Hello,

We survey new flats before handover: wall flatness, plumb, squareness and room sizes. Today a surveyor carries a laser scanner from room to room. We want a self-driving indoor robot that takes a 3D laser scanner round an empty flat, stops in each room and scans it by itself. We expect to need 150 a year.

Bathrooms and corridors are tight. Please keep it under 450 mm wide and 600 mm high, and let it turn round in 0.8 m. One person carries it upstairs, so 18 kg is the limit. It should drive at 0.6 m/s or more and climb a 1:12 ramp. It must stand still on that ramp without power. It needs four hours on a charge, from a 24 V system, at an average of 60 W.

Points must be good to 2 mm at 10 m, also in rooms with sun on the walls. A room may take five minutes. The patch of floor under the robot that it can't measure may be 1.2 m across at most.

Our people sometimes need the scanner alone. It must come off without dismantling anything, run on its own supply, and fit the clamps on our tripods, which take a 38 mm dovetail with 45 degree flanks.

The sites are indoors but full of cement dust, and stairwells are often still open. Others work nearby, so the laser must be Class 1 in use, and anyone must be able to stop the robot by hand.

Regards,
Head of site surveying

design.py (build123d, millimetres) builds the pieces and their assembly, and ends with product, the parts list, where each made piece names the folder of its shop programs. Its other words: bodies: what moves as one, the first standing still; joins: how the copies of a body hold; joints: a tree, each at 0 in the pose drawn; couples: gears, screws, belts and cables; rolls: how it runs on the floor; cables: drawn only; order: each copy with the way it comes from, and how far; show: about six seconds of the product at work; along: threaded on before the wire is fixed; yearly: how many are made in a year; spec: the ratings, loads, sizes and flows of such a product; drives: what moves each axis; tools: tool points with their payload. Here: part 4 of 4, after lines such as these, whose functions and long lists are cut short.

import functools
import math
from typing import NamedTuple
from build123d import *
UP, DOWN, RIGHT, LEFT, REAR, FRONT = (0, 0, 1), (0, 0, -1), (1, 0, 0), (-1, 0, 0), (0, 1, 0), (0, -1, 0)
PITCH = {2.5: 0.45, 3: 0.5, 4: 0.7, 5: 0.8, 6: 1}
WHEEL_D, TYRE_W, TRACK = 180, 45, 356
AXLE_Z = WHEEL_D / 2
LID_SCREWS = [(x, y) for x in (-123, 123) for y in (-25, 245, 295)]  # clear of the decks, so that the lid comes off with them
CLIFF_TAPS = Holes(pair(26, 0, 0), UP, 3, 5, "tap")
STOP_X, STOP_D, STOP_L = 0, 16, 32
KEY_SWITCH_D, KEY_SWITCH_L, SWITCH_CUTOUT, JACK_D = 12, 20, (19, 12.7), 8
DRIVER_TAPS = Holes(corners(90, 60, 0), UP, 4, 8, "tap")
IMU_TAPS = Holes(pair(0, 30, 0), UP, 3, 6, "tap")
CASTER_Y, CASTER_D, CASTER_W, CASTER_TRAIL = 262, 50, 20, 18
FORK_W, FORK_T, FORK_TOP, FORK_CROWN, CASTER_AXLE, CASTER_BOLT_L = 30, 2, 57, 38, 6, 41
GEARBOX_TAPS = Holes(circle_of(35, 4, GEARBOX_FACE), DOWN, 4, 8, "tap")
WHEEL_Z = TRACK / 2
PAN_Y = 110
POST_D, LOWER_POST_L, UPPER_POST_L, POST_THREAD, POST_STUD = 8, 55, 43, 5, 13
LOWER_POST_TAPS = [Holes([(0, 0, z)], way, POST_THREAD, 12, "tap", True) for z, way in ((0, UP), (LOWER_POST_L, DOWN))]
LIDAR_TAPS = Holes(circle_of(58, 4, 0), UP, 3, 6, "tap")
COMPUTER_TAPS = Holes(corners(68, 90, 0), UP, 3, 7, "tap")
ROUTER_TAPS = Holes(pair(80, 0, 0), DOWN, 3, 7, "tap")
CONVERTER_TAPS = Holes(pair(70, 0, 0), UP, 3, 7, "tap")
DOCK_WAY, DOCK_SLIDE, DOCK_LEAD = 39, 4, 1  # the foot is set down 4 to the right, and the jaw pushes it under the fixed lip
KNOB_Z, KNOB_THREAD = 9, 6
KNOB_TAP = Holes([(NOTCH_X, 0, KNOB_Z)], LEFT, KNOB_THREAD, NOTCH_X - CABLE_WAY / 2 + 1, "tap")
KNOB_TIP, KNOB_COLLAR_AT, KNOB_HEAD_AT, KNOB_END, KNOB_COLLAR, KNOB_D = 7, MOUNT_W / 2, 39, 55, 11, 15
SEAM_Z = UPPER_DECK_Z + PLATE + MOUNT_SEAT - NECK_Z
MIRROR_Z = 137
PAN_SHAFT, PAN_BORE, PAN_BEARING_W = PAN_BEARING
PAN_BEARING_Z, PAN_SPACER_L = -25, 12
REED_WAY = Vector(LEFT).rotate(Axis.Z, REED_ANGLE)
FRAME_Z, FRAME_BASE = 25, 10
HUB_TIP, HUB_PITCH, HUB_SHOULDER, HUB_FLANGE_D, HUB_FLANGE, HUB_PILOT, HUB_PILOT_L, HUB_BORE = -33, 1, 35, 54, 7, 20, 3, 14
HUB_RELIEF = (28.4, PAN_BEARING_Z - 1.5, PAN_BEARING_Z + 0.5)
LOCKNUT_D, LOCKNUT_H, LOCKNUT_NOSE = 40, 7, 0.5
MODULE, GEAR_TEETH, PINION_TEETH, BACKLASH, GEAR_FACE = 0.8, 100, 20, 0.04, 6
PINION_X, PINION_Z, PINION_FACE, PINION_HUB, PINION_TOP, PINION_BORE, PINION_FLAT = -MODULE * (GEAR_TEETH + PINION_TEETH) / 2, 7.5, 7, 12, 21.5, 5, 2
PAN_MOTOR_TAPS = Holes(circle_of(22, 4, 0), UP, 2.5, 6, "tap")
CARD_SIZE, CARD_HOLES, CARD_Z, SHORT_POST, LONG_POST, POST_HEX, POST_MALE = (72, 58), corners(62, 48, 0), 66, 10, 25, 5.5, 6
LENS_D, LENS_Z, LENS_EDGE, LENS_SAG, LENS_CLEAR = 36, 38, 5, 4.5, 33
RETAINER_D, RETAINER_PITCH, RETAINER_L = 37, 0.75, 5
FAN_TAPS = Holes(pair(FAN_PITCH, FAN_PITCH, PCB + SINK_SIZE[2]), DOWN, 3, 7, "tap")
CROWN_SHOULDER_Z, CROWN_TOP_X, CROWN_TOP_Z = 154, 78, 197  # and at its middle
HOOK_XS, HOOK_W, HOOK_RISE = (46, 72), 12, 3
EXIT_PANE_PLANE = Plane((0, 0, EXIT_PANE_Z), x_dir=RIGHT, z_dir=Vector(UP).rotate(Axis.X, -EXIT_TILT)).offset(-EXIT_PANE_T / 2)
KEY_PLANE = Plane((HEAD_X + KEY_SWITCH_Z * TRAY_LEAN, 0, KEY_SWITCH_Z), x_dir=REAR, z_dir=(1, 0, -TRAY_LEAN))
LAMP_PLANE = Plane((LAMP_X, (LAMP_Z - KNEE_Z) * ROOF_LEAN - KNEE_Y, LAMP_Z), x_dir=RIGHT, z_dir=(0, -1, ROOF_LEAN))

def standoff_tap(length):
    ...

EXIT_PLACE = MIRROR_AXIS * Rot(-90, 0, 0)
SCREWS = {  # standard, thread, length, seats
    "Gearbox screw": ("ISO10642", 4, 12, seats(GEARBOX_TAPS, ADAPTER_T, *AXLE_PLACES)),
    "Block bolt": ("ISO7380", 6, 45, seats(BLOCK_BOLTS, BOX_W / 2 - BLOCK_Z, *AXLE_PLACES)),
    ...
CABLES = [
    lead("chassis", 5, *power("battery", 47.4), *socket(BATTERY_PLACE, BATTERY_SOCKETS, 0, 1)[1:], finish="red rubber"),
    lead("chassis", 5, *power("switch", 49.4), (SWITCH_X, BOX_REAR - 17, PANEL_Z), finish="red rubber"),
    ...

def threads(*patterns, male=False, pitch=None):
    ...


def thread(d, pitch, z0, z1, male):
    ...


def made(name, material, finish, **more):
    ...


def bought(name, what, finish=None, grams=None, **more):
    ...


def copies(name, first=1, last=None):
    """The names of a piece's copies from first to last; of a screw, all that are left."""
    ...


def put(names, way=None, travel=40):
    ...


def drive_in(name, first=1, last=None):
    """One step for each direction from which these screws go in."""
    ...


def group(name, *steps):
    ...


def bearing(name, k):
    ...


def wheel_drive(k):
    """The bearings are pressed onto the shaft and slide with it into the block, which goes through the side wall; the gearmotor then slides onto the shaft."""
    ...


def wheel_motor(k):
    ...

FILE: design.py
def wheel(k):
    # The tyre is not drawn onto its rim, but moulded round it
    out = (2 * k - 3, 0, 0)
    return [put(f"Wheel key-{k}", DOWN, 15), group(f"wheel {k}", put(f"Wheel rim-{k}"), put(f"Tyre-{k}", out, 50)), put(f"@wheel {k}", out, 60), put(f"Hub cap-{k}", out), *drive_in("Wheel screw", k, k)]


def panel(name, k, extra, way):
    return [group(f"{name} {k}", put(f"{name}-{k}"), put(copies("Vent magnet", 2 * extra - 1, 2 * extra), way, 10), put(f"Insert-{extra}", DOWN, 10)),
            {"put": [f"@{name} {k}"], "path": [[0, 0, -HOOK_RISE - 1], [0, way[1] * 50, 0]]}, put(f"Vent filter-{extra}", way, 10), put(f"Vent mesh-{extra}", way, 10)]


def pack_strap(k):
    return [group(f"pack strap {k}", put(f"Pack strap-{k}"), put(f"Pack pad-{k}", DOWN, 10)), put(f"@pack strap {k}", UP)]


def wheel_body(k):
    return [f"{name}-{k}" for name in ("Wheel shaft", "Wheel motor shaft", "Wheel inner spacer", "Circlip", "Wheel key", "Wheel rim", "Tyre", "Hub cap", "Wheel screw")] + copies("Wheel bearing inner", 2 * k - 1, 2 * k)


def joined(name, count, to, how):
    return [[f"{name}-{k}", to(k) if callable(to) else to, how] for k in range(1, count + 1)]


SHEET_ALLOY, BAR_ALLOY, STAINLESS, GEAR_STEEL, MOULDED, SINTERED = "aluminium 5052-H32", "aluminium 6061-T6", "stainless steel 303", "alloy steel 42CrMo4", "PC-ABS", "PA12"
CHARCOAL, GREY, WHITE, RED = "#33373d paint", "#62666a paint", "#dde3e6 paint", "#b9302f paint"
BLACK, DARK_RED, MATT_BLACK = "#1f2023 anodised", "#6d111b anodised", "#141414 paint"
GEARMOTOR = "brushless gear motor 42 mm, 24 V 40 W, 36:1 planetary, with 1024-count encoder and 0.06 N m power-off brake"
PAN_MOTOR = "brushless gear motor 28 mm, 12 V 6 W, 19:1 planetary"
MIRROR_MOTOR = "frameless brushless motor 38 x 22 with potted windings, 12 V 20 W, 0.05 N m"
SLIP_RING = "capsule slip ring 12.5 mm, 12 ways of 2 A"
CASTER = "swivel castor 50 x 20 with ball race and polyurethane tread, 40 kg"
ENCODER = "optical encoder with indexed glass disc and two opposed read heads, 18 bit, 5 V"
PUSH_BUTTON = "metal push button 12 mm, 24 V 2 A"
PAN_BEARINGS_SOLD = "sealed angular contact ball bearing 71906 2RZ, 30 x 47 x 9, of a pair matched for light preload"
LIDAR = "2D navigation lidar 360 degrees, 12 V 3 W"
COMPUTER = "fanless navigation computer 12 V 15 W"
MIRROR_AT = [0, PAN_Y, SEAM_Z + MIRROR_Z]
PANELS = copies("Right panel", 1, 2) + copies("Left panel", 1, 2)

product = {
    "name": "Self-driving 3D laser survey robot",
    "yearly": 150,
    "pieces": {
        **made("Chassis tub", SHEET_ALLOY, CHARCOAL), **made("Chassis lid", SHEET_ALLOY, "aluminium"), **made("Battery strap", SHEET_ALLOY, "aluminium"),
        **made("Bearing block", BAR_ALLOY, "aluminium"), **made("Gearbox adapter", "mild steel S235", "zinc steel"), **made("Wheel shaft", STAINLESS, "stainless steel"),
        **made("Wheel spacer", BAR_ALLOY, "aluminium"), **made("Wheel rim", "aluminium A356", "#2b2b2d paint"), **made("Tyre", "rubber NR", "black rubber"),
        **made("Hub cap", BAR_ALLOY, BLACK), **made("Lower deck", SHEET_ALLOY, BLACK), **made("Upper deck", SHEET_ALLOY, BLACK), **made("Stop bracket", SHEET_ALLOY, BLACK),
        **made("Lower post", STAINLESS, "stainless steel", threads=threads(*LOWER_POST_TAPS)),
        **made("Upper post", STAINLESS, "stainless steel", threads=thread(POST_THREAD, PITCH[POST_THREAD], -POST_STUD, -2, True)),
        **made("Scanner mount", BAR_ALLOY, "#33373d anodised", threads=threads(KNOB_TAP)), **made("Clamp jaw", BAR_ALLOY, "#33373d anodised"),
        **made("Clamp knob", "aluminium 7075-T6", DARK_RED, threads=thread(KNOB_THREAD, PITCH[KNOB_THREAD], KNOB_TIP, KNOB_COLLAR_AT - 2, True)),
        **made("Neck", BAR_ALLOY, DARK_RED), **made("Pan cup", BAR_ALLOY, "aluminium"), **made("Pan spacer", BAR_ALLOY, "aluminium"),
        **made("Pan hub", STAINLESS, "stainless steel", threads=thread(PAN_SHAFT, HUB_PITCH, HUB_TIP, HUB_RELIEF[1], True)),
        **made("Pan locknut", "brass C360", "brass", threads=thread(PAN_SHAFT, HUB_PITCH, 0, LOCKNUT_H, False)),
        **made("Pan gear", GEAR_STEEL, "blackened steel"), **made("Pan pinion", GEAR_STEEL, "blackened steel"), **made("Motor plate", SHEET_ALLOY, "aluminium"),
        **made("U frame", BAR_ALLOY, "aluminium"), **made("Spindle housing", BAR_ALLOY, "aluminium"), **made("Spindle", STAINLESS, "stainless steel"),
        **made("Spindle spacer", STAINLESS, "stainless steel"), **made("Spring sleeve", BAR_ALLOY, "aluminium"),
        **made("Bearing cap", BAR_ALLOY, "aluminium"), **made("Motor cap", BAR_ALLOY, "aluminium"),
        **made("Mirror carrier", BAR_ALLOY, DARK_RED), **made("Rotor sleeve", BAR_ALLOY, DARK_RED), **made("Lens tube", BAR_ALLOY, BLACK),
        **made("Left tower", MOULDED, GREY), **made("Right tower", MOULDED, GREY), **made("Left panel", SINTERED, WHITE), **made("Right panel", SINTERED, WHITE),
        **made("Centre cover", SINTERED, WHITE), **made("Tray", MOULDED, RED), **made("Vent mesh", "stainless steel 430", "stainless steel"),
        **made("Range target", SHEET_ALLOY, "light grey paint"), **made("Pack strap", SHEET_ALLOY, "aluminium"),
        **made("Power board", "FR4", "green plastic"), **made("Control board", "FR4", "green plastic"),
        **made("Ranging board", "FR4", "green plastic"), **made("Receiver board", "FR4", "green plastic"), **made("Pack board", "FR4", "green plastic"),
        **made("Pan inner spacer", BAR_ALLOY, "aluminium"), **made("Scale cover", SINTERED, "black plastic"), **made("Wheel inner spacer", STAINLESS, "stainless steel"),
        **made("Laser hood", BAR_ALLOY, MATT_BLACK), **made("Beam elbow", BAR_ALLOY, MATT_BLACK), **made("Exit tube", BAR_ALLOY, MATT_BLACK),
        **{name: {"bought": f"{standard} {'M' * (standard != 'TAPPING')}{d}x{length}"} for name, (standard, d, length, _) in SCREWS.items()},
        **bought("Lid nut", "CLINCH M3"), **bought("Strap nut", "CLINCH M4"), **bought("Bracket nut", "CLINCH M4"), **bought("Caster nut", "CLINCH M5"), **bought("Clinch standoff", "STANDOFF M3x8"),
        **bought("Socket nut", "ISO4035 M8x1"), **bought("Power key nut", "ISO4035 M12x1"), **bought("Start button nut", "ISO4035 M12x1"),
        **bought("Spindle nut", "ISO4035 M10x0.75"), **bought("Insert", "INSERT M3x4"), **bought("Dowel", "ISO2338 4x8"),
        **bought("Long dowel", "ISO2338 4x20"), **bought("Jaw clip", "DIN6799 4"), **bought("Laser lamp", "LED 5"),
        **bought("Main switch", "SWITCH rocker"), **bought("Charge socket", "JACK 5.5x2.1"),
        **bought("Wheel bearing inner", "BEARING 6002"), **bought("Wheel bearing outer", "BEARING 6002"),
        **bought("Spindle bearing inner", "BEARING 6900"), **bought("Spindle bearing outer", "BEARING 6900"),
        **bought("Pan bearing inner", PAN_BEARINGS_SOLD, "steel", 16), **bought("Pan bearing outer", PAN_BEARINGS_SOLD, "steel", 32),
        **bought("Circlip", "circlip DIN 471 15 x 1", "blackened steel", 1, material="spring steel", flexible=True),
        **bought("Wheel key", "parallel key DIN 6885 A 5 x 5 x 22", "steel", 4, material="steel C45"),
        **bought("Shaft seal", "radial shaft seal 20 x 28 x 4", "black rubber", 2, material="rubber NBR"),
        **bought("Wave spring", "bearing preload wave spring for a 22 mm bore, 30 N at 1.5 mm, 3 mm free", "steel", 0.3, material="spring steel", flexible=True),
        **bought("Grommet", "open grommet 18 x 22 x 3", "black rubber", 2, material="rubber EPDM"),
        **bought("Cable seal", "closed-cell foam plug 18 x 5, slit for three cables", "black rubber", 0.1, material="foam"),
        **bought("Cable bush", "push-in cable grommet 12 x 15", "black rubber", 0.4, material="rubber EPDM"),
        **bought("Battery pad", "self-adhesive foam pad 120 x 44 x 3", "black rubber", 2, material="foam"),
        **bought("Pack pad", "self-adhesive foam pad 60 x 9 x 3", "black rubber", 0.2, material="foam"),
        **bought("Vent filter", "open-cell filter foam 60.5 x 12.5 x 4, 60 ppi", "black rubber", 0.1, material="foam"),
        **bought("Lead clip", "self-adhesive cable clip for 3 mm", "black plastic", 0.3, material="PA6"),
        **bought("Neck seal", "self-adhesive felt ring 50 x 36.4 x 2", "grey fabric", 0.5, material="felt"),
        **bought("Lens seal", "self-adhesive felt ring 50 x 38 x 2.5", "black fabric", 0.5, material="felt"),
        **bought("Short standoff", "hexagon standoff M3 x 10, male and female", "brass", 2, material="brass C360", threads=threads(standoff_tap(SHORT_POST)) + thread(3, PITCH[3], 0, -POST_MALE, True)),
        **bought("Long standoff", "hexagon standoff M3 x 25, male and female", "brass", 5, material="brass C360", threads=threads(standoff_tap(LONG_POST)) + thread(3, PITCH[3], 0, -POST_MALE, True)),
        **bought("Wheel motor", GEARMOTOR, "steel", 640, threads=threads(GEARBOX_TAPS)), **bought("Wheel motor shaft", GEARMOTOR, "steel", 13),
        **bought("Caster plate", CASTER, "blackened steel", 60), **bought("Caster fork", CASTER, "blackened steel", 60), **bought("Caster wheel", CASTER, "black plastic", 40),
        **bought("Battery", "lithium-ion pack 7S4P 25.2 V 14 Ah with protection board and thermistor", "blue plastic", 1540),
        **bought("Wheel driver", "two-channel brushless servo driver 24 V, 2 x 8 A, CAN", "black paint", 260, threads=threads(DRIVER_TAPS)),
        **bought("Inertial sensor", "six-axis inertial sensor 5 V 0.2 W", "orange paint", 25, threads=threads(IMU_TAPS)),
        **bought("Edge sensor", "downward infrared distance sensor 5 V 0.15 W", "black plastic", 5, threads=threads(CLIFF_TAPS)),
        **bought("Front ranger", "time-of-flight distance sensor, 16 x 8 zones over 120 x 60 degrees, 15 Hz, 5 V 0.8 W", "#3c4047 plastic", 14, threads=threads(CLIFF_TAPS)),
        **bought("Stop button", "latching emergency stop button 16 mm, two break contacts, 24 V 3 A", "red plastic", 20, threads=thread(STOP_D, 1, 0, -12, True)),
        **bought("Stop button nut", "panel nut M16 x 1", "black plastic", 2, threads=thread(STOP_D, 1, 0, 4, False)),
        **bought("Lidar", LIDAR, "#202124 plastic", 160, threads=threads(LIDAR_TAPS)), **bought("Lidar plug", LIDAR, "chrome", 6),
        **bought("Navigation computer", COMPUTER, "#18191b paint", 420, threads=threads(COMPUTER_TAPS)), **bought("Computer key", COMPUTER, "chrome", 0.5),
        **bought("Router", "wireless router 12 V 4 W", "white plastic", 120, threads=threads(ROUTER_TAPS)),
        **bought("Converter", "DC converter 24 V to 12 V 3 A and 24 V 2 A, current limited", "#202124 paint", 110, threads=threads(CONVERTER_TAPS)),
        **bought("Dock pins", "spring-pin connector, 3 ways of 3 A, 24 V, pins pressed 1 of 2 mm", "black plastic", 2),
        **bought("Dock pads", "contact plate with three gold strips, 3 A, 24 V", "black plastic", 2), **bought("Neck socket", "flush DC socket 3.5 x 1.35, 24 V 2 A", "chrome", 2),
        **bought("Reed switch", "reed switch in a 4 x 11 case, one break contact, 30 V 0.2 A", "black plastic", 0.5),
        **bought("Dock magnet", "MAGNET 6x2"), **bought("Vent magnet", "MAGNET 4x2"),
        **bought("Tray pins", "spring-pin connector, 8 ways of 3 A, 24 V, pins pressed 1.5 of 3 mm", "black plastic", 6),
        **bought("Slip ring", SLIP_RING, "black plastic", 8), **bought("Slip ring rotor", SLIP_RING, "brass", 4),
        **bought("Pan motor", PAN_MOTOR, "steel", 165, threads=threads(PAN_MOTOR_TAPS)), **bought("Pan motor shaft", PAN_MOTOR, "steel", 4),
        **bought("Pan scale", "glass encoder scale ring 73 x 66 x 1", "chrome", 3, material="glass"),
        **bought("Pan read head", "optical encoder read head, 20 bit, 5 V 0.3 W", "black plastic", 5),
        **bought("Tilt sensor", "two-axis inclinometer module 5 V 0.1 W", "blue paint", 10), **bought("Camera", "colour camera module with wide lens, USB 5 V 1 W", "black plastic", 14),
        **bought("Mirror stator", MIRROR_MOTOR, "copper", 75), **bought("Mirror motor rotor", MIRROR_MOTOR, "steel", 24),
        **bought("Mirror encoder", ENCODER, "black plastic", 10), **bought("Code disc", ENCODER, "chrome", 2),
        **bought("Mirror", "elliptical first-surface mirror 32 x 3, gold coated", "chrome", 8, material="glass"),
        **bought("Rotor window", "coated optical window 34 x 2, with a 5.7 mm centre bore", "clear", 4.4, material="glass"),
        **bought("Exit window", "coated optical window 5 x 1", "clear", 0.05, material="glass"),
        **bought("Camera window", "coated optical window 16 x 1", "clear", 0.5, material="glass"),
        **bought("Lens", "aspheric receiver lens 36 mm, f 60, with a 6 mm centre bore, f 55 to 12 mm, and frosted from 30 mm", "clear", 17, material="glass"),
        **bought("Filter", "band-pass filter 910 nm, 50 nm wide, 12.5 x 2", "#401010 plastic", 0.6, material="glass"),
        **bought("Lens retainer", "lens retaining ring M37 x 0.75", "black plastic", 2, material="acetal (POM)", threads=thread(RETAINER_D, RETAINER_PITCH, LENS_Z - RETAINER_L, LENS_Z, True)),
        **bought("Laser", "laser diode 905 nm 10 mW in a collimator, 2.5 mm beam, with monitor diode, class 1 while it scans, 2 V 0.1 W", "brass", 3),
        **bought("Scanner computer", "single-board computer with heat sink and storage, 9 to 28 V, 10 W", "aluminium", 85, threads=threads(FAN_TAPS)),
        **bought("Fan", "fan 40 x 10, 5 V 0.6 W", "black plastic", 14), **bought("Display", "touch display 4.3 inch, 5 V 1 W", "#a9aba8 plastic", 65),
        **bought("Antenna", "self-adhesive flexible WLAN antenna", "black plastic", 1),
        **bought("Scanner pack", "lithium-ion pack 4S1P 14.4 V 3.4 Ah with protection board and thermistor", "blue plastic", 205),
        **bought("Power key", PUSH_BUTTON, "chrome", 9, threads=thread(KEY_SWITCH_D, 1, 0, -13, True)),
        **bought("Start button", PUSH_BUTTON, "chrome", 9, threads=thread(KEY_SWITCH_D, 1, 0, -13, True)),
    },
    "bodies": {
        "chassis": ["Chassis tub-1"],
        "left wheel": wheel_body(1),
        "right wheel": wheel_body(2),
        "caster fork": ["Caster fork-1"],
        "caster wheel": ["Caster wheel-1"],
        "head": [f"{name}-1" for name in ("U frame", "Pan hub", "Pan inner spacer", "Pan locknut", "Slip ring rotor", "Motor plate", "Pan motor", "Scale cover", "Tray pins", "Tilt sensor", "Camera",
                                          "Spindle housing", "Wave spring", "Spring sleeve", "Bearing cap", "Mirror stator", "Motor cap", "Mirror encoder", "Lens tube", "Lens", "Lens retainer",
                                          "Laser", "Laser hood", "Filter", "Lens seal", "Receiver board", "Control board", "Ranging board", "Pack board", "Scanner computer", "Fan", "Centre cover",
                                          "Range target", "Camera window", "Laser lamp", "Left tower", "Right tower", "Display", "Antenna", "Tray", "Neck seal", "Power key", "Power key nut")]
                + [copy for name, count in (("Dowel", 2), ("Pan bearing inner", 2), ("Pan read head", 2), ("Spindle bearing outer", 2), ("Short standoff", 4), ("Long standoff", 8),
                                            ("Right panel", 2), ("Left panel", 2), ("Vent mesh", 4), ("Vent filter", 4), ("Vent magnet", 8), ("Insert", 4), ("Scanner pack", 2), ("Pack strap", 2), ("Pack pad", 2),
                                            ("Lead clip", 2))
                   for copy in copies(name, 1, count)]
                + [copy for name in ("Pan motor", "Plate", "Read head", "Scale cover", "Tray pins", "Sensor", "Cover", "Motor cap", "Encoder", "Flange", "Receiver", "Card", "Fan", "Tower",
                                     "Pack strap", "Pack board", "Tray", "Foot") for copy in copies(name + " screw")] + copies("Frame bolt"),
        "pinion": ["Pan pinion-1", "Pan motor shaft-1", "Pinion set screw-1"],
        "rotor": [f"{name}-1" for name in ("Spindle", "Mirror motor rotor", "Spindle nut", "Code disc", "Mirror carrier", "Mirror", "Rotor sleeve", "Beam elbow", "Exit tube", "Exit window")]
                 + copies("Rotor window", 1, 2) + copies("Spindle bearing inner", 1, 2) + copies("Spindle spacer", 1, 2) + copies("Sleeve screw") + copies("Rotor set screw"),
    },
    "joins": [
        *[join for name, count in (("Lid nut", len(LID_SCREWS)), ("Caster nut", 4), ("Clinch standoff", 4)) for join in joined(name, count, "Chassis tub-1", "press")],
        *joined("Strap nut", 4, "Battery strap-1", "press"), *joined("Bracket nut", 2, "Stop bracket-1", "press"),
        ["Main switch-1", "Chassis tub-1", "press"],  # its sprung wings snap behind the wall
        ["Battery pad-1", "Battery strap-1", "glue"], *joined("Pack pad", 2, lambda k: f"Pack strap-{k}", "glue"),
        *joined("Wheel bearing inner", 4, lambda k: f"Wheel shaft-{(k + 1) // 2}", "press"),
        *joined("Shaft seal", 2, lambda k: f"Bearing block-{k}", "press"), *joined("Circlip", 2, lambda k: f"Wheel shaft-{k}", "snap"),
        *joined("Tyre", 2, lambda k: f"Wheel rim-{k}", "overmould"),
        ["Grommet-1", "Chassis lid-1", "snap"], ["Cable seal-1", "Grommet-1", "press"], ["Grommet-2", "Lower deck-1", "snap"], ["Cable bush-1", "Upper deck-1", "press"],
        *joined("Dowel", 6, lambda k: "Pan hub-1" if k < 3 else f"Bearing block-{(k - 1) // 2}", "press"), *joined("Long dowel", 3, "Scanner mount-1", "press"),
        ["Jaw clip-1", "Clamp knob-1", "snap"], ["Dock pads-1", "Neck-1", "glue"], ["Neck socket-1", "Neck-1", "glue"], ["Neck seal-1", "Tray-1", "glue"], *joined("Lead clip", 2, "Tray-1", "glue"),
        ["Dock magnet-1", "Scanner mount-1", "glue"], ["Reed switch-1", "Neck-1", "glue"],
        *joined("Pan bearing outer", 2, "Pan cup-1", "press"), ["Pan scale-1", "Pan gear-1", "glue"],
        *joined("Spindle bearing inner", 2, "Spindle-1", "press"), *joined("Spindle bearing outer", 2, "Spindle housing-1", "glue"),
        ["Mirror stator-1", "Spindle housing-1", "glue"], ["Mirror motor rotor-1", "Spindle-1", "glue"], ["Code disc-1", "Spindle-1", "glue"],
        ["Mirror-1", "Mirror carrier-1", "glue"], *joined("Rotor window", 2, "Rotor sleeve-1", "glue"), ["Laser-1", "Lens-1", "glue"], ["Filter-1", "Lens tube-1", "glue"],
        ["Beam elbow-1", "Mirror-1", "glue"], ["Exit tube-1", "Rotor window-1", "glue"], ["Exit tube-1", "Beam elbow-1", "glue"], ["Exit window-1", "Exit tube-1", "glue"],
        ["Laser hood-1", "Laser-1", "glue"], ["Lens seal-1", "Lens tube-1", "glue"], ["Camera window-1", "Centre cover-1", "glue"], ["Range target-1", "Centre cover-1", "glue"],
        ["Display-1", "Right tower-1", "glue"], ["Antenna-1", "Right tower-1", "glue"], ["Laser lamp-1", "Centre cover-1", "glue"],
        *joined("Vent magnet", 8, lambda k: PANELS[(k - 1) // 2], "glue"), *[[f"Vent mesh-{(k + 1) // 2}", f"Vent magnet-{k}", "magnet"] for k in range(1, 9)],
        # The inserts are knurled, and melted into their tabs with a hot tip
        *joined("Insert", 4, lambda k: PANELS[k - 1], "press"),
    ],
    "joints": [
        {"name": "left wheel", "type": "hinge", "on": "chassis", "moves": "left wheel", "at": [-WHEEL_Z, 0, AXLE_Z], "axis": RIGHT},
        {"name": "right wheel", "type": "hinge", "on": "chassis", "moves": "right wheel", "at": [WHEEL_Z, 0, AXLE_Z], "axis": RIGHT},
        {"name": "caster swivel", "type": "hinge", "on": "chassis", "moves": "caster fork", "at": [0, CASTER_Y, FORK_TOP], "axis": UP},
        {"name": "caster roll", "type": "hinge", "on": "caster fork", "moves": "caster wheel", "at": [0, CASTER_Y + CASTER_TRAIL, CASTER_D / 2], "axis": RIGHT},
        {"name": "pan", "type": "hinge", "on": "chassis", "moves": "head", "at": [0, PAN_Y, SEAM_Z + PAN_BEARING_Z], "axis": UP},
        {"name": "pan pinion", "type": "hinge", "on": "head", "moves": "pinion", "at": [PINION_X, PAN_Y, SEAM_Z + FRAME_Z], "axis": UP},
        {"name": "mirror", "type": "hinge", "on": "head", "moves": "rotor", "at": MIRROR_AT, "axis": RIGHT},
    ],
    "couples": [{"follows": "pan pinion", "drive": "pan", "ratio": GEAR_TEETH / PINION_TEETH, "between": ["Pan pinion-1", "Pan gear-1"]}],
    "drives": [
        {"joint": "left wheel", "by": ["Wheel motor-1", "Wheel motor shaft-1"], "rated": 3.4, "peak": 6, "speed": 480, "brake": True},  # 0.127 N m x 36 x 0.75; 80 rpm, 0.75 m/s
        {"joint": "right wheel", "by": ["Wheel motor-2", "Wheel motor shaft-2"], "rated": 3.4, "peak": 6, "speed": 480, "brake": True},
        {"joint": "pan", "by": ["Pan motor-1", "Pan motor shaft-1"], "rated": 1, "peak": 2, "speed": 30},  # 0.015 N m x 19 x 5 x 0.72; 5 rpm
        {"joint": "mirror", "by": ["Mirror stator-1", "Mirror motor rotor-1"], "rated": 0.05, "peak": 0.1, "speed": 18000},  # direct, 3000 rpm
    ],
    "tools": [{"on": "Mirror-1", "at": MIRROR_AT, "payload_kg": 0}],
    "rolls": {"along": FRONT, "wheels": [["left wheel", "Tyre-1"], ["right wheel", "Tyre-2"], ["caster roll", "Caster wheel-1"]]},
    "cables": CABLES,
    "order": [
        put("Chassis tub"), *[{"put": copies("Lid nut", first, first + 2), "path": [[0, 0, -8], [x, 0, 0], [0, 0, 30]]} for first, x in ((1, 25), (4, -25))],
        put(copies("Caster nut", 1, 4), UP, 100), put(copies("Clinch standoff", 1, 4), DOWN, 12), *wheel_drive(1), *wheel_drive(2),
        {"put": copies("Front ranger", 1, 2), "path": [[0, 10, 0], [0, 0, 110]]}, put(copies("Edge sensor", 1, 4) + ["Inertial sensor"], UP, 110), *drive_in("Floor screw"),
        *wheel_motor(1), *wheel_motor(2),
        put(["Caster plate", "Caster fork", "Caster wheel"], DOWN), *drive_in("Caster screw"),
        put(["Start button", "Stop button", "Main switch", "Charge socket"], REAR, 50), put(["Start button nut", "Stop button nut", "Socket nut"], FRONT, 40),
        put("Wheel driver", UP, 110), *drive_in("Driver screw"), put("Power board", UP, 110), put(copies("Power board screw"), UP, 110),
        put("Battery", UP, 110), group("strap", put("Battery strap"), put(copies("Strap nut", 1, 4), UP, 8), put("Battery pad", DOWN, 80)), put("@strap", UP, 110), *drive_in("Strap screw"),
        *wheel(1), *wheel(2),
        group("lid", put("Chassis lid"), put("Grommet-1", UP, 10), put("Cable seal", UP, 10), put(copies("Lower post", 1, 4), UP, 10), *drive_in("Lower post screw")), put("@lid", UP), *drive_in("Lid screw"),
        group("lower deck", put("Lower deck"), put("Grommet-2", UP, 10), put(["Lidar", "Lidar plug"], UP, 50), put(["Navigation computer", "Computer key"], UP), put("Converter", UP), *drive_in("Deck screw")),
        put("@lower deck", UP, 50), put(copies("Upper post", 1, 4), UP, 20),
        group("upper deck", put("Scanner mount"), put("Long dowel-1", UP, 25), put(copies("Long dowel", 2, 3), RIGHT, 25), put(["Dock pins", "Dock magnet"], UP, 15), *drive_in("Dock screw"),
              put("Upper deck", DOWN), put("Cable bush", DOWN), *drive_in("Mount screw"), put("Router", DOWN), *drive_in("Router screw"),
              group("front stop", put("Stop bracket"), put(copies("Bracket nut", 1, 2), DOWN, 8), put("Stop button-2", FRONT, 50), put("Stop button nut-2", REAR, 40)),
              put("@front stop", DOWN), *drive_in("Bracket screw")),
        put("@upper deck", UP, 50), *drive_in("Upper post screw"),
        group("scanner",
              put("Pan cup"), put(bearing("Pan", 2), DOWN, 50), put("Pan gear", UP), *drive_in("Gear screw"),
              group("hub", put("Pan hub"), put("Dowel-1", RIGHT, 15), put("Dowel-2", UP, 15)), put("@hub", UP, 60),
              put(["Pan spacer", "Pan inner spacer"], DOWN), put(bearing("Pan", 1), DOWN), put("Pan locknut", DOWN, 20), put("Pan scale", UP),
              group("neck", put("Neck"), put(["Slip ring", "Slip ring rotor"], UP), *drive_in("Slip ring screw"), put("Neck socket", FRONT, 15), put("Reed switch", -REED_WAY, 15), put("Dock pads", DOWN, 10)),
              put("@neck", DOWN, 40), *drive_in("Neck screw"),
              group("frame", put("U frame"),
                    group("pan drive", put(["Pan motor", "Pan motor shaft"]), put("Motor plate", DOWN), *drive_in("Pan motor screw"), put("Pan pinion", DOWN, 20), *drive_in("Pinion set screw")),
                    put("@pan drive", DOWN, 70), *drive_in("Plate screw"), put(copies("Pan read head", 1, 2), DOWN), *drive_in("Read head screw"),
                    put("Scale cover", DOWN), *drive_in("Scale cover screw"), put("Tray pins", DOWN), *drive_in("Tray pins screw")),
              put("@frame", UP), *drive_in("Frame bolt"), put(["Tilt sensor", "Camera"], UP, 150), *drive_in("Sensor screw"),
              group("centre cover", put("Centre cover"), put("Range target", UP, 25), put("Camera window", REAR, 10), put("Laser lamp", -LAMP_PLANE.z_dir, 12)),
              put("@centre cover", UP, 190), *drive_in("Cover screw"),

              group("cartridge", put("Spindle housing"), put(bearing("Spindle", 1), RIGHT, 70),
                    group("rotor", put("Spindle"), put("Mirror carrier", LEFT), *drive_in("Rotor set screw"), put("Mirror", LEFT, 50), put("Beam elbow", LEFT, 30), put("Rotor sleeve", LEFT, 60),
                          *drive_in("Sleeve screw"), put("Rotor window-1", REAR, 15), put("Rotor window-2", LEFT, 15),
                          group("exit", put("Exit tube"), put("Exit window", (EXIT_PLACE * EXIT_PANE_PLANE.location).z_axis.direction, 5)), put("@exit", REAR, 30)),
                    put("@rotor", LEFT, 85), put(["Spindle spacer-1", "Spring sleeve"], RIGHT, 75), put("Wave spring", RIGHT, 65), put(bearing("Spindle", 2), RIGHT, 60),
                    put(["Spindle spacer-2", "Bearing cap"], RIGHT, 55), put("Mirror motor rotor", RIGHT), put("Spindle nut", RIGHT), put("Mirror stator", RIGHT, 45),
                    put("Motor cap", RIGHT), *drive_in("Motor cap screw"), put("Code disc", RIGHT, 15), put("Mirror encoder", RIGHT, 15), *drive_in("Encoder screw")),
              put("@cartridge", RIGHT, 100),
              group("optics", put("Lens tube"), put("Filter", LEFT, 15), group("lens", put("Lens"), put("Laser", LEFT, 25)), put("@lens", RIGHT, 25), put("Lens retainer", RIGHT, 15),
                    put(["Laser hood", "Lens seal"], RIGHT, 15), put("Receiver board", LEFT, 15), *drive_in("Receiver screw")),
              put("@optics", LEFT), *drive_in("Flange screw"),
              put(copies("Short standoff", 1, 4), RIGHT, 15), put("Control board", RIGHT, 20), put(copies("Long standoff", 1, 4), RIGHT, 15), put("Scanner computer", RIGHT),
              put(copies("Long standoff", 5, 8), LEFT, 15), put("Ranging board", LEFT), *drive_in("Card screw"), put("Fan", RIGHT, 20), *drive_in("Fan screw"),
              put("Left tower", UP, 190), group("right tower", put("Right tower"), put("Display", RIGHT, 15), put("Antenna", RIGHT, 10)), put("@right tower", UP, 190), *drive_in("Tower screw"),
              # From here on the scanner lies on its towers, so that the panels stay hooked until the tray holds them
              *panel("Right panel", 1, 1, FRONT), *panel("Right panel", 2, 2, REAR), *panel("Left panel", 1, 3, FRONT), *panel("Left panel", 2, 4, REAR),
              group("tray", put("Tray"), put("Neck seal", UP, 50), put(copies("Lead clip", 1, 2), UP, 50),
                    put("Power key", KEY_PLANE.z_dir), {"put": ["Power key nut-1"], "path": [list(KEY_PLANE.z_dir * -19), [0, 0, 40]]}, put(copies("Scanner pack", 1, 2), UP, 50),
                    *pack_strap(1), *pack_strap(2), *drive_in("Pack strap screw"), put("Pack board", UP), *drive_in("Pack board screw")),
              put("@tray", DOWN, 100), *drive_in("Tray screw"), *drive_in("Foot screw")),
        {"put": ["@scanner"], "path": [[DOCK_SLIDE, 0, 0], [0, 0, 40]]},
        group("clamp", put("Clamp jaw"), put("Clamp knob", RIGHT, 30), put("Jaw clip", DOWN, 20)), put("@clamp", RIGHT, 30),
    ],
    "show": [
        {"move": {"roll": 500}, "seconds": 2},
        {"move": {"mirror": 720}, "seconds": 1},
        {"move": {"pan": 180, "mirror": 2880}, "seconds": 3, "steady": True},
        {"move": {"pan": 0, "mirror": 3600, "roll": 0}, "seconds": 2},
    ],
    "spec": {"grams": 15800,
             "size": [TRACK + TYRE_W, None, SEAM_Z + CROWN_TOP_Z], "volts": 24, "watts": 60, "run_hours": 4},
}
